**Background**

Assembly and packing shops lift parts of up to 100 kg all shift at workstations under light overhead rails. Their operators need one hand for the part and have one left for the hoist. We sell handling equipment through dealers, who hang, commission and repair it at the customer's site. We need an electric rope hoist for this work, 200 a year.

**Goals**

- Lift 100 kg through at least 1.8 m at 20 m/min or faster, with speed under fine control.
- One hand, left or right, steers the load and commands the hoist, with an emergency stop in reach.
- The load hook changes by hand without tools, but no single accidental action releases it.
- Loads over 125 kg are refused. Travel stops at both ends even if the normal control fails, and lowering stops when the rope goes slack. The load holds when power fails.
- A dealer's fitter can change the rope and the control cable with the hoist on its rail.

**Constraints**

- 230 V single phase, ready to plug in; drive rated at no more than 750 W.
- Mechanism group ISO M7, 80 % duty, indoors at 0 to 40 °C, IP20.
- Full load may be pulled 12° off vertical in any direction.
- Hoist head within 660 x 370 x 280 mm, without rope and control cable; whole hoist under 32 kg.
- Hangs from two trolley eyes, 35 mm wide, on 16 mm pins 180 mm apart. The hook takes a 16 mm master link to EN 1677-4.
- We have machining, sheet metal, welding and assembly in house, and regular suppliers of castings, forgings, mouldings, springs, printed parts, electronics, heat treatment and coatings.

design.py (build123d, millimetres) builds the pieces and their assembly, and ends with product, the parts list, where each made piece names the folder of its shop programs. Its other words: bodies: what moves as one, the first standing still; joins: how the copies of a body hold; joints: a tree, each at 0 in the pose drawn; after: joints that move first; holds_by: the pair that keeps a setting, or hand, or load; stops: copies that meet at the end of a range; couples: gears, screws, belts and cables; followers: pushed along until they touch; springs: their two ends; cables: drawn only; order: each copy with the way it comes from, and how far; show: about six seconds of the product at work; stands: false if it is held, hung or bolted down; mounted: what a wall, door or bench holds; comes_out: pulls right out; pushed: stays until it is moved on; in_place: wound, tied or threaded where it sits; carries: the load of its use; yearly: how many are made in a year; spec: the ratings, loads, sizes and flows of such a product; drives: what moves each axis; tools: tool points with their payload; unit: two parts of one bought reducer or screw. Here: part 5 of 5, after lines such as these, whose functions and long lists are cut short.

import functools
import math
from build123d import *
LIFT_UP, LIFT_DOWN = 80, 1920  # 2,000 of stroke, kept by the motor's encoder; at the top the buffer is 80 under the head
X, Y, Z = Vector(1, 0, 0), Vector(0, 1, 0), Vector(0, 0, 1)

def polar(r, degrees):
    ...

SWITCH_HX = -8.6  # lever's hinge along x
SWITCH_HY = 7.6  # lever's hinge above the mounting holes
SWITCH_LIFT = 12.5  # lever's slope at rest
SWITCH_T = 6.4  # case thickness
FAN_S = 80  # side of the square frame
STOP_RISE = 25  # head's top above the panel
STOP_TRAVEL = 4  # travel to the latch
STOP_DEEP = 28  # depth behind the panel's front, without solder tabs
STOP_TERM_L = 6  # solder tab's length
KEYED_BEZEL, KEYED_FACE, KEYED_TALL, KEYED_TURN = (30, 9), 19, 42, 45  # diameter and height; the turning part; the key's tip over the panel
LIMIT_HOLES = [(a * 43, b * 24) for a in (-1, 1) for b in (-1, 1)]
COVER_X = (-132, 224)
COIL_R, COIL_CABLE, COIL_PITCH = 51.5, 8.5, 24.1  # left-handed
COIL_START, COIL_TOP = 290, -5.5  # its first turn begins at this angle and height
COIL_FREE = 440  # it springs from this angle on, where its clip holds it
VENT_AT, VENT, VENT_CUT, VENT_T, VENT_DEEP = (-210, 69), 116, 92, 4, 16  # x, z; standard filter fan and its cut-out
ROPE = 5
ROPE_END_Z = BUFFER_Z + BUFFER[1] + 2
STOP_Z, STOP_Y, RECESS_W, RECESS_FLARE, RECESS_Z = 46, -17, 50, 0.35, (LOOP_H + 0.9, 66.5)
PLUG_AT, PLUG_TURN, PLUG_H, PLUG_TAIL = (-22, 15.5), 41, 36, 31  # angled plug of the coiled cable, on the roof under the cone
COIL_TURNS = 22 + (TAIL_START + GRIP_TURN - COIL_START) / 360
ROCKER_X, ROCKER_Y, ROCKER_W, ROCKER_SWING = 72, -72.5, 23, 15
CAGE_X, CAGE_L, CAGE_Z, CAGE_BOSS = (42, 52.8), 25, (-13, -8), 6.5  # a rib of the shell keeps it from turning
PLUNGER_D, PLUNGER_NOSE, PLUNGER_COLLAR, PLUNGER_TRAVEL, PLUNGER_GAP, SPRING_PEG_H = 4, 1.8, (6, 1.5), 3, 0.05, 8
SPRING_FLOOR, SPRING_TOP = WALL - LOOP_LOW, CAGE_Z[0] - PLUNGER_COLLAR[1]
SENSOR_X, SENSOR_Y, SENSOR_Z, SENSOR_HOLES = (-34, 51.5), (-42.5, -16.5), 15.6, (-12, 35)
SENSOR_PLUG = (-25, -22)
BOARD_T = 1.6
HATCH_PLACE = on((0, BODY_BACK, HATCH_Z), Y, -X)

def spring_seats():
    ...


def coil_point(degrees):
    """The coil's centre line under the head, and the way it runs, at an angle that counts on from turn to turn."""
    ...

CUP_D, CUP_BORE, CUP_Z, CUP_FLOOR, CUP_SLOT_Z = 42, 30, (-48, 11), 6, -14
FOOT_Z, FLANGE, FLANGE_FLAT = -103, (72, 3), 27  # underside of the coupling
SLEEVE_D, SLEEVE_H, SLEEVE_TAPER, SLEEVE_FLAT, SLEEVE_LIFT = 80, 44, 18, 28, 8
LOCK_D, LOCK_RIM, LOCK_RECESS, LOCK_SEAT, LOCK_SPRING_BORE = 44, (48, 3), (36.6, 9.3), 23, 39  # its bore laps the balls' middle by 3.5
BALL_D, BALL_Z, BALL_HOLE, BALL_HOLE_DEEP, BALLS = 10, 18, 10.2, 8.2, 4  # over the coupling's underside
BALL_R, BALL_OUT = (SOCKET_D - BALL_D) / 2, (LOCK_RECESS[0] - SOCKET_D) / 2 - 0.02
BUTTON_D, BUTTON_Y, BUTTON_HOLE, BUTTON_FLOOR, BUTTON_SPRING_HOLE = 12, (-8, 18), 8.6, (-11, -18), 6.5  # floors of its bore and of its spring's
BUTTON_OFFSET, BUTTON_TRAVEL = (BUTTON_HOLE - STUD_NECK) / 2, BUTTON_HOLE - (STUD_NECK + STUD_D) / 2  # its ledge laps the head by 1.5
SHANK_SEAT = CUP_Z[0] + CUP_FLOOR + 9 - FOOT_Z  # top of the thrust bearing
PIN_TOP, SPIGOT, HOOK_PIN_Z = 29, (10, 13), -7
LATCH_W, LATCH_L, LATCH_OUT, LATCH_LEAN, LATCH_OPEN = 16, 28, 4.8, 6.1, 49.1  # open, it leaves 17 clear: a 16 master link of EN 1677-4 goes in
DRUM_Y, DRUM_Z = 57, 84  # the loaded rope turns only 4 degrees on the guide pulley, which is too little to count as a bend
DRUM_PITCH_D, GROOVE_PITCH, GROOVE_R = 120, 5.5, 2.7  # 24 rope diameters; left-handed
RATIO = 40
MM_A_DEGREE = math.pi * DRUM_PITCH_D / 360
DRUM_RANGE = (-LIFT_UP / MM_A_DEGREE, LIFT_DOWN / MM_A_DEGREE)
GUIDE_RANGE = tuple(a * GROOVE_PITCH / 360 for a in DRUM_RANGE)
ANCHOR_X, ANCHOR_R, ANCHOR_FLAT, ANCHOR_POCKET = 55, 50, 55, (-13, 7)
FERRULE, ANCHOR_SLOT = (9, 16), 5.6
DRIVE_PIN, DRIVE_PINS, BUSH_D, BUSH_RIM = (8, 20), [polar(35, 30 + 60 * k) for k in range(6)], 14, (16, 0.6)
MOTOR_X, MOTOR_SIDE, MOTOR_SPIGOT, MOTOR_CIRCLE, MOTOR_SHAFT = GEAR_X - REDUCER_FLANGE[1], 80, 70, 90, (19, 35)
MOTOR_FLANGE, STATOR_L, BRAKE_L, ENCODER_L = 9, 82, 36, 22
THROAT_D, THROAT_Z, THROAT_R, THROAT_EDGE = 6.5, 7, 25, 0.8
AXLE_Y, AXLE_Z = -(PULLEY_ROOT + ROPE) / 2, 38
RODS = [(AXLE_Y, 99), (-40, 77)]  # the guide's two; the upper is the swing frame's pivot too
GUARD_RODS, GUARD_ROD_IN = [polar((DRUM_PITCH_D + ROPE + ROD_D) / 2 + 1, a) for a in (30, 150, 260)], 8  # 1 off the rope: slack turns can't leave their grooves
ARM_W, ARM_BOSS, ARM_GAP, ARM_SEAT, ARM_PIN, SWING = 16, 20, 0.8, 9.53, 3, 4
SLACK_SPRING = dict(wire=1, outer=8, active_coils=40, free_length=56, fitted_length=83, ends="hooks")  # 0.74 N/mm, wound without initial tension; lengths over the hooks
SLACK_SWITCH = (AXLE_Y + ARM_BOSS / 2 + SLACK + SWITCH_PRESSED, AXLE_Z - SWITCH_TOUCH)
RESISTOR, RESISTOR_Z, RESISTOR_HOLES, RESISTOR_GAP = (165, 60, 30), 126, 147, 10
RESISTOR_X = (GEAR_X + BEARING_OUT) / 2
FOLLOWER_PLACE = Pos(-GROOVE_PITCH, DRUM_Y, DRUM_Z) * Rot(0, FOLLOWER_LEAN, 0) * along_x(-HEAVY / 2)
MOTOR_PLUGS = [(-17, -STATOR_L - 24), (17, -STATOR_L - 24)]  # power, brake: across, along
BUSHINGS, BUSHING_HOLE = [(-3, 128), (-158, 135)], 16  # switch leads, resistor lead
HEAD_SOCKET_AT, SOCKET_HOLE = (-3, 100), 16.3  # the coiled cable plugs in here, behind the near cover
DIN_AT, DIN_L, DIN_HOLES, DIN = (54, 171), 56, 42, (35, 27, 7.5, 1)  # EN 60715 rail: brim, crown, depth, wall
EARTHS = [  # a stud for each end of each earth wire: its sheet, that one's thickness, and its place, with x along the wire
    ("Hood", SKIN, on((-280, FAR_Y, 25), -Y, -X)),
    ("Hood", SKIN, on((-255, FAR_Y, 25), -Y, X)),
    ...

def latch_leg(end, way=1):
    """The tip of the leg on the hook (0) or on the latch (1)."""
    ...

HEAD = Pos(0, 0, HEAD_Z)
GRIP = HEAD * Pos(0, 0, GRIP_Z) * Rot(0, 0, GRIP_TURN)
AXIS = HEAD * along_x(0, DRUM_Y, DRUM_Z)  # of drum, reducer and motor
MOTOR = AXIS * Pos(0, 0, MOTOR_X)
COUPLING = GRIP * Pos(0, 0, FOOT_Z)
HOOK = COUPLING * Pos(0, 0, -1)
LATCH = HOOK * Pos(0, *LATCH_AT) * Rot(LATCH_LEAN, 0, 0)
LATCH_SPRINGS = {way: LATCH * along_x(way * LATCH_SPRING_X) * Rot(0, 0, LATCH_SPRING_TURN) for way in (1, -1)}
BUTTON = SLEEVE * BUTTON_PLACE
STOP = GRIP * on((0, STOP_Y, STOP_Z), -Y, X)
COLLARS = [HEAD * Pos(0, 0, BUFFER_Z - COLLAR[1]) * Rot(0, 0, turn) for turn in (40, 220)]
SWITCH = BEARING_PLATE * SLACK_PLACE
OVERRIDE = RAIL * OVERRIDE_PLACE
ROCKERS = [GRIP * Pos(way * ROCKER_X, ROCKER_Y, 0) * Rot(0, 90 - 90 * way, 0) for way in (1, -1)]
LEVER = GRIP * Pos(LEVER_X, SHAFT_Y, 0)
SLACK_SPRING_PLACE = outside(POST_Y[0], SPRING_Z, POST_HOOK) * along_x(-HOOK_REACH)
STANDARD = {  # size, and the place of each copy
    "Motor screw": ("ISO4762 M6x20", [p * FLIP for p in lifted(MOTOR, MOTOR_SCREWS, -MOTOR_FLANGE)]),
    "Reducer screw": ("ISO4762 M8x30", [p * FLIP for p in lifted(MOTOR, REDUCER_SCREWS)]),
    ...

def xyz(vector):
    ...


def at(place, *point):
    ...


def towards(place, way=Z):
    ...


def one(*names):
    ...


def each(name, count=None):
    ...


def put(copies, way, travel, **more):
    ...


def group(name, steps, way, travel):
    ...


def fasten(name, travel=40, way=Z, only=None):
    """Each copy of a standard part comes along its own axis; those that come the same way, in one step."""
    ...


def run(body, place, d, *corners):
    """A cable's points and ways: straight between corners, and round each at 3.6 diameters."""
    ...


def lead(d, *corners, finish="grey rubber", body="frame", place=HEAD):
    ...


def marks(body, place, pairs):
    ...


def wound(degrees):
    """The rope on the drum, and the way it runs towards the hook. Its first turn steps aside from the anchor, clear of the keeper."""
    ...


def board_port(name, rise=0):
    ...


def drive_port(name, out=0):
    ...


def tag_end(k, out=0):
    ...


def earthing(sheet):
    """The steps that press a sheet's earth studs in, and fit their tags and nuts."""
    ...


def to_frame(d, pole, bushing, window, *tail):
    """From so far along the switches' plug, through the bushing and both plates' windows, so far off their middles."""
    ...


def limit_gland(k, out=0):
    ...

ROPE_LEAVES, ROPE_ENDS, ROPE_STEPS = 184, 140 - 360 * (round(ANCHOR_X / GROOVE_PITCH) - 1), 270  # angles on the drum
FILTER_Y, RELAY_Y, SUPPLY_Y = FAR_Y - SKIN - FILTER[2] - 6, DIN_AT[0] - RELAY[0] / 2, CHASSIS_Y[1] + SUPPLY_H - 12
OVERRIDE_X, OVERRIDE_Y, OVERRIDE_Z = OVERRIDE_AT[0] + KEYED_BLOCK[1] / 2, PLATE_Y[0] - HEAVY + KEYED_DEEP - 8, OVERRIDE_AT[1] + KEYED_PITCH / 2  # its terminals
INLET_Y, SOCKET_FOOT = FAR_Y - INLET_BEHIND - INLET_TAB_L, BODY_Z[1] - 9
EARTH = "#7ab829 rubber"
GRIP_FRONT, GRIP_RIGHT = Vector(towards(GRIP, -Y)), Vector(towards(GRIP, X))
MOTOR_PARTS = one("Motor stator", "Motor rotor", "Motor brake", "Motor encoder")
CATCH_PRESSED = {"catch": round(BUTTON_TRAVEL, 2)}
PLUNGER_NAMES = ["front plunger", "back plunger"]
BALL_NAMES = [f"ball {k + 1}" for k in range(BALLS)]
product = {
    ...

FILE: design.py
    "bodies": {
        "frame": one("Gear plate"),
        "drum": [*one("Drum", "Drive flange", "Drum hub", "Drum shaft", "Key", "Reducer output", "Hub dowel", "Hub set screw", "Ferrule", "Rope keeper", "Drum circlip", "Limit switch shaft", "Limit switch pin", "End bearing inner ring", "Drum bearing outer ring", "Drum bearing balls"), *each("Hub screw"), *each("Keeper screw"), *each("Drive pin"), *each("Drive bush", len(DRIVE_PINS))],
        "rotor": one("Motor rotor", "Reducer input", "Clamp screw"),
        "guide": [*one("Rope guide", "Follower", "Fairlead"), *each("Follower screw")],
        "swing frame": [*one("Pivot rod", "Pulley axle", "Arm post"), *each("Swing arm", 2), *each("Arm pin"), *each("Axle clip")],
        "pulley": one("Guide pulley"),
        "slack switch": one("Switch lever"),
        "override": one("Override switch lock"),
        "grip": [
            *one("Load strip", "Buffer", "Rope end", "Wedge socket", "Socket wedge", "Rope clip", "Socket bolt", "Socket bolt nut", "Upper shell", "Lower shell", "Rear cover", "Cone", "Cone cap"),
            *one("Sensor board", "Stop button body", "Stop button nut", "Stop button contacts", "Grip socket", "Grip socket nut", "Grip plug", "Swivel cup", "Load pin", "Thrust bearing seat", "Centring cage", "Cage screw"),
            *one("Cable tail", "Clip bracket", "Tail clip", "Tail clip screw"),
            *[copy for name in ("Collar screw", "Load pin clip", "Cone pin", "Bracket screw", "Shell screw", "Rear cover screw", "Sensor screw") for copy in each(name)],
            *each("Collar", 2),
            *each("Centring spring", 2),
        ],
        "right rocker": one("Rocker", "Rocker shaft", "Rocker gear", "Rocker pin", "Rocker gear pin"),
        "left rocker": [f"{name}-2" for name in ("Rocker", "Rocker shaft", "Rocker gear", "Rocker pin", "Rocker gear pin")],
        "common shaft": [*one("Common shaft", "Sensor lever", "Lever pin", "Magnet"), *each("Shaft gear", 2), *each("Shaft gear pin")],
        **{name: [plunger] for name, plunger in zip(PLUNGER_NAMES, each("Centring plunger", 2))},
        "stop button": one("Stop button head"),
        "coupling": one("Coupling socket", "Thrust bearing race", "Swivel washer", "Swivel nut", "Swivel nut pin", "Catch stud"),
        **{name: [ball] for name, ball in zip(BALL_NAMES, each("Locking ball"))},
        "hook": one("Coupling pin", "Hook", "Hook pin", "Latch rivet", "Latch spring", "Left latch spring"),
        "sleeve": one("Lock ring", "Sleeve", "Locking spring", "Catch spring"),
        "catch": one("Catch button"),
        "latch": one("Latch"),
    },
    "joins": [
        ["Motor rotor-1", "Reducer input-1", "clamp"],
        ["Key-1", "Reducer output-1", "press"],
        *[[bush, "Drum hub-1", "press"] for bush in each("Drive bush", len(DRIVE_PINS))],
        ["Drum shaft-1", "Drum hub-1", "press"],
        ["Hub dowel-1", "Drum-1", "press"],
        ["Drum bearing outer ring-1", "Drum-1", "press"],
        ["End bearing inner ring-1", "Drum shaft-1", "press"],
        ["Drum circlip-1", "Drum shaft-1", "snap"],
        ["Limit switch pin-1", "Limit switch shaft-1", "press"],
        ["Fairlead-1", "Rope guide-1", "press"],
        ["Frame post-1", "Setting plate-2", "press"],
        ["Arm post-1", "Swing arm-2", "press"],
        *[[pin, piece, "press"] for pin, arm in zip(each("Arm pin"), each("Swing arm", 2)) for piece in (arm, "Pivot rod-1")],
        *[[clip, f"{shaft}-{k // 2 + 1}", "snap"] for name, shaft in (("Trolley circlip", "Trolley pin"), ("Rod clip", "Guide rod"), ("Guard rod clip", "Guard rod"), ("Axle clip", "Pulley axle"), ("Load pin clip", "Load pin")) for k, clip in enumerate(each(name))],
        *[[copy, f"{sheet}-1", "press"] for sheet, names in (("Hood", ["Inlet nut", "Cord clip nut", "Filter stud"]), ("Bulkhead", ["Hood nut", "Drive nut", "Bulkhead nut"]), ("Chassis", ["Standoff"])) for name in names for copy in each(name)],
        *[[stud, f"{sheet}-1", "press"] for stud, (sheet, *_) in zip(each("Earth stud"), EARTHS)],
        ["Edge grommet-1", "Near cover-1", "clamp"],
        *[[bushing, "Bulkhead-1", "snap"] for bushing in each("Bushing", 2)],
        ["Safety relay-1", "DIN rail-1", "snap"],
        *[[clamp, "DIN rail-1", "clamp"] for clamp in each("End clamp", 2)],
        *[[lug, "Beam-1", "weld"] for lug in each("Lug", 4)],
        ["Hood roof-1", "Hood-1", "weld"],
        ["Filter vent-1", "Hood-1", "snap"],
        ["Coiled cable-1", "Cable clip-1", "clamp"],
        ["Cable tail-1", "Tail clip-1", "clamp"],
        *[[half, "Rope end-1", "clamp"] for half in each("Collar", 2)],
        ["Buffer-1", "Rope end-1", "press"],
        ["Rope end-1", "Socket wedge-1", "tie"],  # the load draws rope and wedge tight in the socket
        ["Cone pin-1", "Load strip-1", "press"],
        ["Cone cap-1", "Cone-1", "snap"],
        *[[f"{name} pin-{k}", f"{shaft}-{k if shaft != 'Common shaft' else 1}", "press"] for name, shaft in (("Rocker", "Rocker shaft"), ("Rocker gear", "Rocker shaft"), ("Shaft gear", "Common shaft")) for k in (1, 2)],
        ["Lever pin-1", "Common shaft-1", "press"],
        ["Magnet-1", "Sensor lever-1", "glue"],
        ["Sleeve-1", "Lock ring-1", "press"],
        ["Catch stud-1", "Coupling socket-1", "press"],
        *[[rivet, "Hook-1", "press"] for rivet in one("Hook pin", "Latch rivet")],  # each swells in the hook as its second head is set
        ["Thrust bearing race-1", "Coupling socket-1", "press"],
        ["Swivel nut pin-1", "Coupling socket-1", "press"],
    ],
    "joints": [
        {"name": "drum", "type": "hinge", "on": "frame", "moves": "drum", "at": at(AXIS, 0, 0, 0), "axis": xyz(X), "range": [round(a, 1) for a in DRUM_RANGE]},
        {"name": "rotor", "type": "hinge", "on": "frame", "moves": "rotor", "at": at(MOTOR, 0, 0, 0), "axis": xyz(X)},
        {"name": "guide", "type": "slide", "on": "frame", "moves": "guide", "at": at(HEAD, 0, *RODS[0]), "axis": xyz(X), "range": [round(x, 2) for x in GUIDE_RANGE]},
        {"name": "lift", "type": "cord", "on": "guide", "moves": "grip", "at": at(HEAD, 0, 0, THROAT_Z), "axis": xyz(-Z), "range": [-LIFT_UP, LIFT_DOWN]},
        {"name": "slack", "type": "hinge", "on": "frame", "moves": "swing frame", "at": at(HEAD, 0, *RODS[0]), "axis": xyz(X), "range": [0, SWING], "holds_by": "load"},
        {"name": "pulley", "type": "turn-slide", "on": "swing frame", "moves": "pulley", "at": at(HEAD, 0, AXLE_Y, AXLE_Z), "axis": xyz(X), "range": [round(x, 2) for x in GUIDE_RANGE]},
        {"name": "slack switch", "type": "hinge", "on": "frame", "moves": "slack switch", "at": at(SWITCH, SWITCH_HX, SWITCH_HY, SWITCH_T / 2), "axis": towards(SWITCH, -Z), "range": [0, SWITCH_LIFT]},
        {"name": "override", "type": "hinge", "on": "frame", "moves": "override", "at": at(OVERRIDE, 0, 0, 0), "axis": towards(OVERRIDE, -Z), "range": [0, KEYED_TURN]},
        *[{"name": name, "type": "hinge", "on": "grip", "moves": name, "at": at(place, 0, 0, 0), "axis": xyz(-GRIP_FRONT), "range": [-ROCKER_SWING, ROCKER_SWING]} for name, place in zip(("right rocker", "left rocker"), ROCKERS)],
        {"name": "common shaft", "type": "hinge", "on": "grip", "moves": "common shaft", "at": at(LEVER, 0, 0, 0), "axis": xyz(GRIP_RIGHT), "range": [-ROCKER_SWING, ROCKER_SWING]},
        *[{"name": name, "type": "slide", "on": "grip", "moves": name, "at": at(GRIP, *p, CAGE_Z[0]), "axis": xyz(-Z), "range": [0, PLUNGER_TRAVEL]} for name, p in zip(PLUNGER_NAMES, spring_seats())],
        {"name": "stop", "type": "slide", "on": "grip", "moves": "stop button", "at": at(STOP, 0, 0, STOP_RISE), "axis": xyz(-GRIP_FRONT), "range": [0, STOP_TRAVEL]},
        {"name": "swivel", "type": "hinge", "on": "grip", "moves": "coupling", "at": at(COUPLING, 0, 0, SHANK_SEAT), "axis": xyz(Z)},
        {"name": "catch", "type": "slide", "on": "sleeve", "moves": "catch", "at": at(BUTTON, 0, 0, BUTTON_Y[1]), "axis": towards(BUTTON, -Z), "range": [0, CATCH_PRESSED["catch"]]},
        {"name": "sleeve", "type": "slide", "on": "coupling", "moves": "sleeve", "at": at(COUPLING, 0, 0, BALL_Z), "axis": xyz(Z), "range": [0, SLEEVE_LIFT], "after": CATCH_PRESSED},
        *[{"name": name, "type": "slide", "on": "coupling", "moves": name, "at": at(place, 0, 0, 0), "axis": towards(place), "range": [0, BALL_OUT], "after": {**CATCH_PRESSED, "sleeve": SLEEVE_LIFT}} for name, place in zip(BALL_NAMES, STANDARD["Locking ball"][1])],
        {"name": "release", "type": "slide", "on": "coupling", "moves": "hook", "at": at(COUPLING, 0, 0, 0), "axis": xyz(-Z), "range": [0, PIN_TOP + 1], "comes_out": True, "after": {**CATCH_PRESSED, "sleeve": SLEEVE_LIFT, **dict.fromkeys(BALL_NAMES, BALL_OUT)}, "holds_by": one("Locking ball", "Coupling pin")},
        {"name": "latch", "type": "hinge", "on": "hook", "moves": "latch", "at": at(LATCH, 0, 0, 0), "axis": xyz(GRIP_RIGHT), "range": [0, LATCH_OPEN]},
    ],
    "stops": [
        {"joint": "slack", "at": 0, "between": one("Pulley axle", "Gear plate")},
        {"joint": "slack", "at": SWING, "between": one("Pulley axle", "Gear plate")},
        {"joint": "right rocker", "at": -ROCKER_SWING, "between": one("Rocker", "Upper shell")},
        {"joint": "right rocker", "at": ROCKER_SWING, "between": one("Rocker", "Lower shell")},
        *[{"joint": name, "at": end, "between": [plunger, stop]} for name, plunger in zip(PLUNGER_NAMES, each("Centring plunger", 2)) for end, stop in ((0, "Centring cage-1"), (PLUNGER_TRAVEL, "Lower shell-1"))],
        *[{"joint": "catch", "at": end, "between": one("Catch button", "Catch stud")} for end in (0, CATCH_PRESSED["catch"])],
        {"joint": "sleeve", "at": 0, "between": one("Lock ring", "Coupling socket")},
        {"joint": "sleeve", "at": SLEEVE_LIFT, "between": one("Lock ring", "Swivel cup")},
        *[{"joint": name, "at": end, "between": [ball, stop]} for name, ball in zip(BALL_NAMES, each("Locking ball")) for end, stop in ((0, "Coupling pin-1"), (BALL_OUT, "Lock ring-1"))],
        {"joint": "release", "at": 0, "between": one("Hook", "Coupling socket")},
        {"joint": "latch", "at": 0, "between": one("Latch", "Hook")},
        {"joint": "latch", "at": LATCH_OPEN, "between": one("Latch", "Hook")},
    ],
    "couples": [
        {"follows": "rotor", "drive": "drum", "ratio": RATIO, "between": one("Reducer input", "Reducer output"), "unit": True},
        {"follows": "guide", "drive": "drum", "ratio": GROOVE_PITCH / 360, "between": one("Follower", "Drum"), "left": True},
        {"follows": "lift", "drive": "drum", "ratio": MM_A_DEGREE, "drum": "Drum-1"},
        {"follows": "common shaft", "drive": "right rocker", "ratio": -1, "between": one("Shaft gear", "Rocker gear")},
        {"follows": "left rocker", "drive": "common shaft", "ratio": 1, "between": ["Rocker gear-2", "Shaft gear-2"]},
    ],
    "followers": [
        {"joint": "pulley.slide", "between": one("Guide pulley", "Rope guide"), "pushed": True},
        {"joint": "slack switch", "between": ["Switch lever-1", "Swing arm-2"], "toward": -1},
        *[{"joint": name, "between": [plunger, "Sensor lever-1"], "toward": -1} for name, plunger in zip(PLUNGER_NAMES, each("Centring plunger", 2))],
    ],
    "springs": [
        {"copy": "Coiled cable-1", "from": ["frame", at(HEAD, 0, 0, coil_point(COIL_FREE)[0].Z)], "to": ["grip", at(HEAD, 0, 0, COIL_TOP - COIL_PITCH * COIL_TURNS)]},  # a cable that stretches like a spring, and carries no load
        {"copy": "Slack spring-1", "from": ["swing frame", at(SLACK_SPRING_PLACE, 0, 0, 0)], "to": ["frame", at(SLACK_SPRING_PLACE, 0, 0, SLACK_SPRING["fitted_length"])]},
        *[{"copy": spring, "from": ["grip", at(GRIP, *p, SPRING_FLOOR)], "to": [name, at(GRIP, *p, SPRING_TOP)]} for spring, name, p in zip(each("Centring spring", 2), PLUNGER_NAMES, spring_seats())],
        {"copy": "Catch spring-1", "from": ["sleeve", at(BUTTON, 0, 0, BUTTON_FLOOR[1])], "to": ["catch", at(BUTTON, 0, 0, BUTTON_Y[0])]},
        {"copy": "Locking spring-1", "from": ["sleeve", at(COUPLING, 0, 0, FLANGE[1] + LOCK_SEAT)], "to": ["grip", at(GRIP, 0, 0, CUP_Z[0])]},
        *[{"copy": spring, "from": ["hook", at(place, *latch_leg(0, way))], "to": ["latch", at(place, *latch_leg(1, way))]} for spring, (way, place) in zip(one("Latch spring", "Left latch spring"), LATCH_SPRINGS.items())],
    ],

    # Rails: 230 V from the inlet and its T 5 A fuse, through the mains filter, to the servo drive and the supply; 24 V 2.2 A from the supply to the
    # logic board and its 1.5 A fuse; 5 V 0.1 A from the board's regulator to its controller and the Hall sensors.
    # Motor (4.5 A, 13.5 A peak) and its encoder and thermistor: the servo drive's motor and encoder plugs. Braking resistor: the drive's chopper.
    # Overload: the drive stops lifting at the current of 125 kg, and never gives more torque than 160 kg ask.
    # Brake (24 V 0.5 A): two transistors of the board in series, one worked by its controller and one by the drive's brake output, both read back;
    # fed through an instant contact of the safety relay, and clamped at 28 V, so that it closes in 20 ms. Fan (24 V 0.1 A): the board.
    # Slack switch and the limit switch's two inner cams: three inputs of the board; the cams also go straight to the drive's own limit inputs.
    # Final limits: each of the two outer cams has an opening contact in each stop channel, so they work without controller or drive. To drive out of one,
    # a fitter holds the key switch, which bridges them; the inner cam still bars the way further in, and the stop button still works.
    # Hall sensors: two analogue inputs, through the coiled cable. No two plugs of the board are alike.
    # Stop button: two opening contacts, through the coiled cable, the board and the final limits to the safety relay, which at once stops the drive and closes the brake,
    # and cuts the torque 0.2 s later, when the brake holds.
    # Earth: inlet to hood, hood to bulkhead and frame, bulkhead to each cover, every wire on a stud of its own; drive, motor and resistor by their leads.
    # The leads that end on the hood have a fold, so that it can be drawn off before they are unplugged.
    # The first three and the piece "Rope end" are one rope, and the next and the pieces "Coiled cable" and "Cable tail" one cable
    "cables": [
        {"d": ROPE, "finish": "zinc steel", "through": marks("drum", AXIS, [((ANCHOR_POCKET[0] + FERRULE[1], ANCHOR_R, ANCHOR_X), -X), ((-22, ANCHOR_R, ANCHOR_X), -X), *[wound(a) for a in [*range(ROPE_ENDS + 10, ROPE_LEAVES - 20, 45), ROPE_LEAVES]]])},
        {"d": ROPE, "finish": "zinc steel", "through": marks("guide", AXIS, [wound(ROPE_LEAVES)]) + marks("guide", HEAD, [((0, 0, AXLE_Z), -Z), ((0, 0, THROAT_Z), -Z)])},
        {"d": ROPE, "finish": "zinc steel", "through": marks("guide", HEAD, [((0, 0, THROAT_Z), -Z)]) + marks("grip", HEAD, [((0, 0, ROPE_END_Z), -Z)])},
        {"d": COIL_CABLE, "finish": "black rubber", "through": run("frame", HEAD, COIL_CABLE, *[(COVER_X[0] + PLUG_H, HEAD_SOCKET_AT[0], z) for z in (HEAD_SOCKET_AT[1] - PLUG_TAIL, 42)], (-56, -15, 13), (-47, -27, 6))[:-1] + marks("frame", HEAD, [(Vector(*polar(COIL_R, 235), -1), coil_point(235)[1]), *[coil_point(a) for a in range(COIL_START, COIL_FREE + 1, 50)]])},
        lead(5, board_port("grip"), (-202, HEAD_SOCKET_AT[0], 111), (-165, *HEAD_SOCKET_AT), (COVER_X[0] - 9, *HEAD_SOCKET_AT)),
        lead(2.5, (*PLUG_AT, SOCKET_FOOT), (*PLUG_AT, 35), (-26, PLUG_AT[1], -6), (-26, SENSOR_PLUG[1], -6), (*SENSOR_PLUG, SENSOR_Z - BOARD_T), body="grip", place=GRIP),
        lead(2.5, (PLUG_AT[0], 19, SOCKET_FOOT), (PLUG_AT[0], 19, 30), (-4.4, 30, 30), (-4.4, 30, STOP_Z + 6.6), (-4.4, STOP_Y + STOP_DEEP + STOP_TERM_L, STOP_Z + 6.6), body="grip", place=GRIP),
        lead(6, (-284, INLET_Y, 90), (-284, 70, 90), (-284, 70, 140), (-284, FILTER_Y, 140)),
        lead(6, (-290, FILTER_Y, 170), (-290, 60, 170), (-290, 30, 200), (-215, 30, 200), (-215, -20, 200), (-312, -20, 200), drive_port("mains", 33), drive_port("mains")),
        lead(5, (-268, FILTER_Y, 170), (-268, 62, 170), (-268, 62, 10), (-200, 62, 10), (-200, 15, 10), (-285, 15, 10), (-285, SUPPLY_Y, 29), (-242, SUPPLY_Y, 29)),
        lead(4, (-242, SUPPLY_Y, 58), (-266, SUPPLY_Y, 58), (-266, -6, 86), board_port("supply", 32), board_port("supply")),
        lead(7, drive_port("motor"), drive_port("motor", 28), (-307, DRUM_Y + MOTOR_PLUGS[0][0], 131), (MOTOR_X + MOTOR_PLUGS[0][1] - 11, DRUM_Y + MOTOR_PLUGS[0][0], 131), finish="orange rubber"),
        lead(5, drive_port("encoder"), drive_port("encoder", 22), (-301, DRUM_Y, DRUM_Z - 18), (MOTOR_X - STATOR_L - BRAKE_L - ENCODER_L - 10, DRUM_Y, DRUM_Z - 18), finish="green rubber"),
        lead(5, drive_port("resistor"), drive_port("resistor", 20), (-299, *BUSHINGS[1]), (-105, *BUSHINGS[1]), (-50, -102, 140), (RESISTOR_X - RESISTOR[0] / 2 + 15, -102, 140)),
        lead(4, board_port("drive"), board_port("drive", 22), (-295, -17, 110), (-295, -50, 75), drive_port("signals", 16), drive_port("signals")),
        lead(4, board_port("relay"), board_port("relay", 12), (-222, -8, DIN_AT[1]), (-222, RELAY_Y, DIN_AT[1])),
        lead(4, (-238, RELAY_Y, DIN_AT[1]), (-238, -14, DIN_AT[1]), (-284, -30, 150), (-295, -70, 100), drive_port("stop", 16), drive_port("stop")),
        lead(4, board_port("brake"), board_port("brake", 22), (-186, 10, 148), (-186, 48, 148), (-186, DRUM_Y + MOTOR_PLUGS[1][0], 131), (MOTOR_X + MOTOR_PLUGS[1][1] - 11, DRUM_Y + MOTOR_PLUGS[1][0], 131)),
        lead(3, board_port("fan"), board_port("fan", 20), (-173, -18, 196), (-173, -60, 196), (-290, -60, 196), (-290, -100, 196), (VENT_AT[0], -100, 196), (VENT_AT[0], -148, 196), (VENT_AT[0], -148, VENT_AT[1] + FAN_S / 2)),
        to_frame(5.5, -5, -2.5, (-1, -6), limit_gland(0, 37), limit_gland(0)),
        lead(4, (OVERRIDE_X, OVERRIDE_Y, OVERRIDE_Z), *[(OVERRIDE_X + 16, OVERRIDE_Y, z) for z in (OVERRIDE_Z, limit_gland(1)[2])], limit_gland(1, 27), limit_gland(1)),
        *[to_frame(1.6, 5 + 1.25 * k, 3 + k, (4, 1 + k), (x, SLACK_SWITCH[0] + 7, 80), (x, SLACK_SWITCH[0] + 7, z), (151, SLACK_SWITCH[0] + 7, z)) for k, x, z in ((-1, 168, 41.25), (1, 170, 25.25))],
        lead(3.5, (-280, INLET_Y, 68.5), (-280, 84, 68.5), (-315, 84, 25), tag_end(0, 20), tag_end(0), finish=EARTH),
        lead(3.5, tag_end(1), tag_end(1, 76), (-165, 120, 95), (-245, 118, 95), (-245, 118, 130), (-165, 112, 130), tag_end(2, 31), tag_end(2), finish=EARTH),
        lead(3.5, tag_end(3), tag_end(3, 76), (-112, -140, 80), tag_end(4, 26), tag_end(4), finish=EARTH),
        lead(3.5, tag_end(5), tag_end(5, 71), (-70, 112, 35), tag_end(6, 26), tag_end(6), finish=EARTH),
    ],
    "order": [
        put("Gear plate", Z, 0),
        *group("gear motor", [
            put(one("Reducer housing", "Reducer input", "Reducer output"), Z, 0),
            put(MOTOR_PARTS, -X, 50),
            *fasten("Motor screw", 30),
            *fasten("Clamp screw", 70),
            put("Key", Y, 15),
        ], -X, 150),
        *fasten("Reducer screw"),
        put(each("Box spacer", 4), -X, 20),
        *fasten("Box spacer bolt"),
        *group("drum", [
            put("Drum", Z, 0),
            put(one("Drum bearing outer ring", "Drum bearing balls", "Drum bearing inner ring"), -X, 20),
            put("Hub dowel", X, 20),
            put("Ferrule", Z, 25),
            put("Rope keeper", Z, 20),
            *fasten("Keeper screw"),
        ], X, 130),
        put("Drive flange", X, 50),
        *fasten("Hub set screw", 15),
        *group("hub", [put("Drum hub", Z, 0), put(each("Drive bush", len(DRIVE_PINS)), -X, 20), put("Drum shaft", X, 30)], X, 50),
        *fasten("Hub screw"),
        *fasten("Drive pin"),
        *group("guide", [put("Rope guide", Z, 0), put("Follower", towards(FOLLOWER_PLACE, -Z), 20), *fasten("Follower screw", 30), put("Fairlead", -Z, 20), put("Guide pulley", -Y, 40)], -Y, 90),
        put("Guide rod", X, 190),
        put(each("Guard rod", len(GUARD_RODS)), X, 20),
        *fasten("Guard rod clip", 14, -X),
        put(each("Drum spacer", 4), X, 20),
        *fasten("Gear plate bolt"),
        put("Bearing plate", X, 40),
        *fasten("Bearing plate bolt"),
        *fasten("Rod clip", 14, -X),
        put(one("End bearing outer ring", "End bearing inner ring"), X, 30),
        *fasten("Drum circlip", 10),
        put("Bearing cap", X, 20),
        *fasten("Bearing screw"),
        put("Pivot rod", X, 210),
        put("Swing arm", -X, 20),
        *group("right arm", [put(["Swing arm-2"], Z, 0), put("Arm post", X, 20)], X, 20),
        *fasten("Arm pin", 20, -Z),
        put("Pulley axle", X, 210),
        *fasten("Axle clip", 14, -X),
        put("Floor plate", -Z, 20),
        *fasten("Floor screw", 25),
        put("Setting plate", X, 20),
        *group("spring's setting", [put(["Setting plate-2"], Z, 0), put("Frame post", X, 20)], X, 20),
        *fasten("Setting screw", 20),
        put("Slack spring", X, 15),
        put(one("Switch case", "Switch lever", "Switch terminals"), X, 20),
        *fasten("Slack switch screw", 20),
        put(each("Limit switch sleeve", len(LIMIT_HOLES)), X, 20),
        *group("limit switch", [put(one("Limit switch case", "Limit switch shaft"), Z, 0), *fasten("Limit switch pin", 20)], X, 20),
        *fasten("Limit switch screw"),
        *group("rail", [
            put("Switch rail", Z, 0),
            put(one("Override switch head", "Override switch lock"), -Y, 25),
            put("Override switch nut", Y, 20),
            put("Override switch contacts", Y, 20),
            put(each("Resistor sleeve", 2), -Y, 20),
            put("Braking resistor", -Y, 20),
            *fasten("Resistor screw", 25),
        ], -Y, 50),
        *fasten("Rail screw"),
        *group("beam", [put("Beam", Z, 0), put(each("Lug", 4), Z, 35)], Z, 60),
        *fasten("Beam screw", 60),
        put("End plate", X, 30),
        *fasten("End plate screw", 60),
        *group("bulkhead", [
            put("Bulkhead", Z, 0),
            *fasten("Hood nut", 8),
            *fasten("Drive nut", 8),
            *fasten("Bulkhead nut", 8),
            *earthing("Bulkhead"),
            put(each("Bushing", 2), -X, 12),
            put("Head socket", X, 15),
            put("Head socket nut", -X, 15),
            put("DIN rail", -X, 20),
            *fasten("DIN rail screw", 20),
            put("End clamp", -Z, 20),
        ], -X, 80),
        *fasten("Bulkhead bolt"),
        *group("chassis", [
            put("Chassis", Z, 0),
            *fasten("Standoff", 15, -Z),
            put("Power supply", Y, 20),
            *fasten("Supply screw", 10),
            put("Logic board", Y, 20),
            *fasten("Board screw", 15),
        ], -X, 60),
        *fasten("Chassis screw", 20),
        put("Servo drive", -X, 40),
        *fasten("Drive screw", 20),
        put("Safety relay", -X, 20),
        {"put": ["End clamp-2"], "path": [[0, 0, 17.2], [-40, 0, 0]]},
        *group("far cover", [put("Far cover", Z, 0), *earthing("Far cover"), put("Seam strip", Z, 10), *fasten("Seam screw", 15, only=[0])], Y, 160),
        put("Outlet plate", -Z, 20),
        *fasten("Outlet bolt"),
        put("Clip spacer", -Z, 15),
        *group("coil", [put("Coiled cable", Z, 0), put("Cable clip", Y, 20)], -Z, 30),
        *fasten("Clip screw", 20),
        put("Head plug", X, 15),  # it comes on the coiled cable
        *group("near cover", [put("Near cover", Z, 0), *earthing("Near cover"), {"put": one("Edge grommet"), "in_place": "threaded"}], -Y, 180),  # the strip is bent, and pushed onto the edge
        *fasten("Seam screw", 15, only=[1]),
        *fasten("Roof screw"),
        *group("end cap", [put("End cap", Z, 0), put("Grille", -X, 40), *fasten("Grille screw", 20)], X, 40),
        *fasten("Cap screw"),
        *group("hood", [
            put("Hood", Z, 0),
            put("Hood roof", Z, 10),
            *fasten("Inlet nut", 10),
            *fasten("Cord clip nut", 10),
            *fasten("Filter stud", 15, -Z),
            *earthing("Hood"),
            put(one("Mains inlet", "Mains switch"), Y, 40),
            *fasten("Inlet screw", 15),
            put("Cord clip", Y, 15),
            *fasten("Cord clip screw", 15),
            put("Mains filter", -Y, 15),
            *fasten("Filter nut", 15),
            put(one("Filter vent", "Filter mat", "Fan frame", "Fan rotor"), -Y, 50),
        ], -X, 200),
        *fasten("Hood screw"),
        put(each("Trolley pin", 2), -Y, 80),
        *fasten("Trolley circlip", 8),
        *group("grip", [
            put("Coupling socket", Z, 0),
            *group("hook", [
                put("Hook", Z, 0),
                put("Coupling pin", Z, 20),
                *fasten("Hook pin", 30),
                put(one("Latch spring", "Left latch spring"), GRIP_FRONT, 20),
                put("Latch", GRIP_FRONT + Z / 2, 30, turn={"at": at(LATCH, 0, 0, 0), "axis": xyz(GRIP_RIGHT), "angle": 45}),
                *fasten("Latch rivet", 20),
            ], -Z, 40),
            *fasten("Locking ball", 15),
            *group("sleeve", [put("Sleeve", Z, 0), put("Lock ring", Z, 50)], Z, 90),
            put("Catch spring", -GRIP_FRONT, 60),
            put("Catch button", -GRIP_FRONT, 50),
            put("Catch stud", -Z, 45, aside={"Catch button-1": xyz(GRIP_FRONT * BUTTON_OFFSET)}),
            put("Locking spring", Z, 70),
            put("Swivel cup", Z, 40),
            put(one("Thrust bearing seat", "Thrust bearing race"), Z, 60),
            put("Swivel washer", Z, 50),
            put("Swivel nut", Z, 50),
            *fasten("Swivel nut pin", 35),
            put("Load strip", Z, 30),
            put("Lower shell", Z, 280),
            put("Load pin", -GRIP_FRONT, 55, aside={"Lower shell-1": [0, 0, -SLEEVE_LIFT]}),
            *fasten("Load pin clip", 14, -X),
            put(each("Centring spring", 2), Z, 30),
            put(each("Centring plunger", 2), Z, 20),
            put("Centring cage", Z, 20),
            *fasten("Cage screw", 20),
            *group("rocker gear", [
                put("Common shaft", Z, 0),
                put("Sensor lever", GRIP_RIGHT, 40),
                *fasten("Lever pin", 15),
                put("Magnet", Z, 10),
                put("Shaft gear", GRIP_RIGHT, 20),
                put(["Shaft gear-2"], -GRIP_RIGHT, 20),
                *fasten("Shaft gear pin", 15),
            ], Z, 30),
            *[step for k in (1, 2) for step in group(f"rocker {k}", [
                put([f"Rocker shaft-{k}"], Z, 0),
                put([f"Rocker-{k}"], GRIP_FRONT, 35),
                *fasten("Rocker pin", 15, only=[k - 1]),
                put([f"Rocker gear-{k}"], -GRIP_FRONT, 20),
                *fasten("Rocker gear pin", 15, only=[k - 1]),
            ], Z, 40)],
            *group("upper shell", [
                put("Upper shell", Z, 0),
                put("Sensor board", -Z, 20),
                *fasten("Sensor screw", 20),
                put("Grip socket", Z, 70),
                put("Grip socket nut", -Z, 30),
                put("Grip plug", Z, 70),  # it comes on the coiled cable, and is plugged in before the cone is lowered
            ], Z, 230),
            *fasten("Shell screw", 50),
            put("Clip bracket", -GRIP_FRONT + GRIP_RIGHT, 30),
            *fasten("Bracket screw", 20),
            *group("tail", [put("Cable tail", Z, 0), put("Tail clip", -GRIP_FRONT, 25)], Z, 30),  # it comes on the coiled cable
            *fasten("Tail clip screw", 20),
            put("Cone", Z, 160),
            *fasten("Cone pin", 25),
            put("Cone cap", Z, 90),
            put(one("Stop button body", "Stop button head"), GRIP_FRONT, 15),
            put("Stop button nut", -GRIP_FRONT, 60),
            put("Stop button contacts", -GRIP_FRONT, 60),
            put("Rear cover", towards(GRIP * HATCH_PLACE), 10),
            *fasten("Rear cover screw", 15),
            put(one("Wedge socket", "Socket wedge", "Rope clip"), Z, 30),
            *fasten("Socket bolt"),
            *fasten("Socket bolt nut", 20),
            {"put": one("Rope end"), "in_place": "threaded"},
            *[put([half], towards(place, -Y), 20) for half, place in zip(each("Collar", 2), COLLARS)],
            *fasten("Collar screw", 25),
            put("Buffer", Z, 30),  # the rope is whole: buffer and coil go onto it from below, before it is wedged
        ], -Z, 300),
    ],
    "drives": [{"joint": "drum", "by": one("Motor stator", "Motor rotor"), "rated": 86, "peak": 94, "speed": 384, "brake": True}],  # 2.4 N m x 40 x 0.9; the drive limits the peak to 1.6 times the load, under the reducer's 110 and the brake's 180; 24 m/min
    "tools": [{"on": "Hook-1", "at": at(HOOK, 0, 0, -63), "payload_kg": 100}],
    "carries": [{"on": ["Hook-1"], "newtons": 981}],
    "show": [
        {"move": {"right rocker": ROCKER_SWING}, "seconds": 0.3},
        {"move": {"drum": 1100}, "seconds": 2.5},
        {"move": {"right rocker": 0, "swivel": 90, "latch": LATCH_OPEN}, "seconds": 0.6},
        {"move": {"right rocker": -ROCKER_SWING, "latch": 0}, "seconds": 0.3},
        {"move": {"drum": 0, "swivel": 0}, "seconds": 2.5},
        {"move": {"right rocker": 0}, "seconds": 0.3},
    ],
    "stands": False,
    "mounted": each("Trolley pin", 2),
    "spec": {"grams": 29000, "volts": 230, "watts": 750, "ip": 20},
}
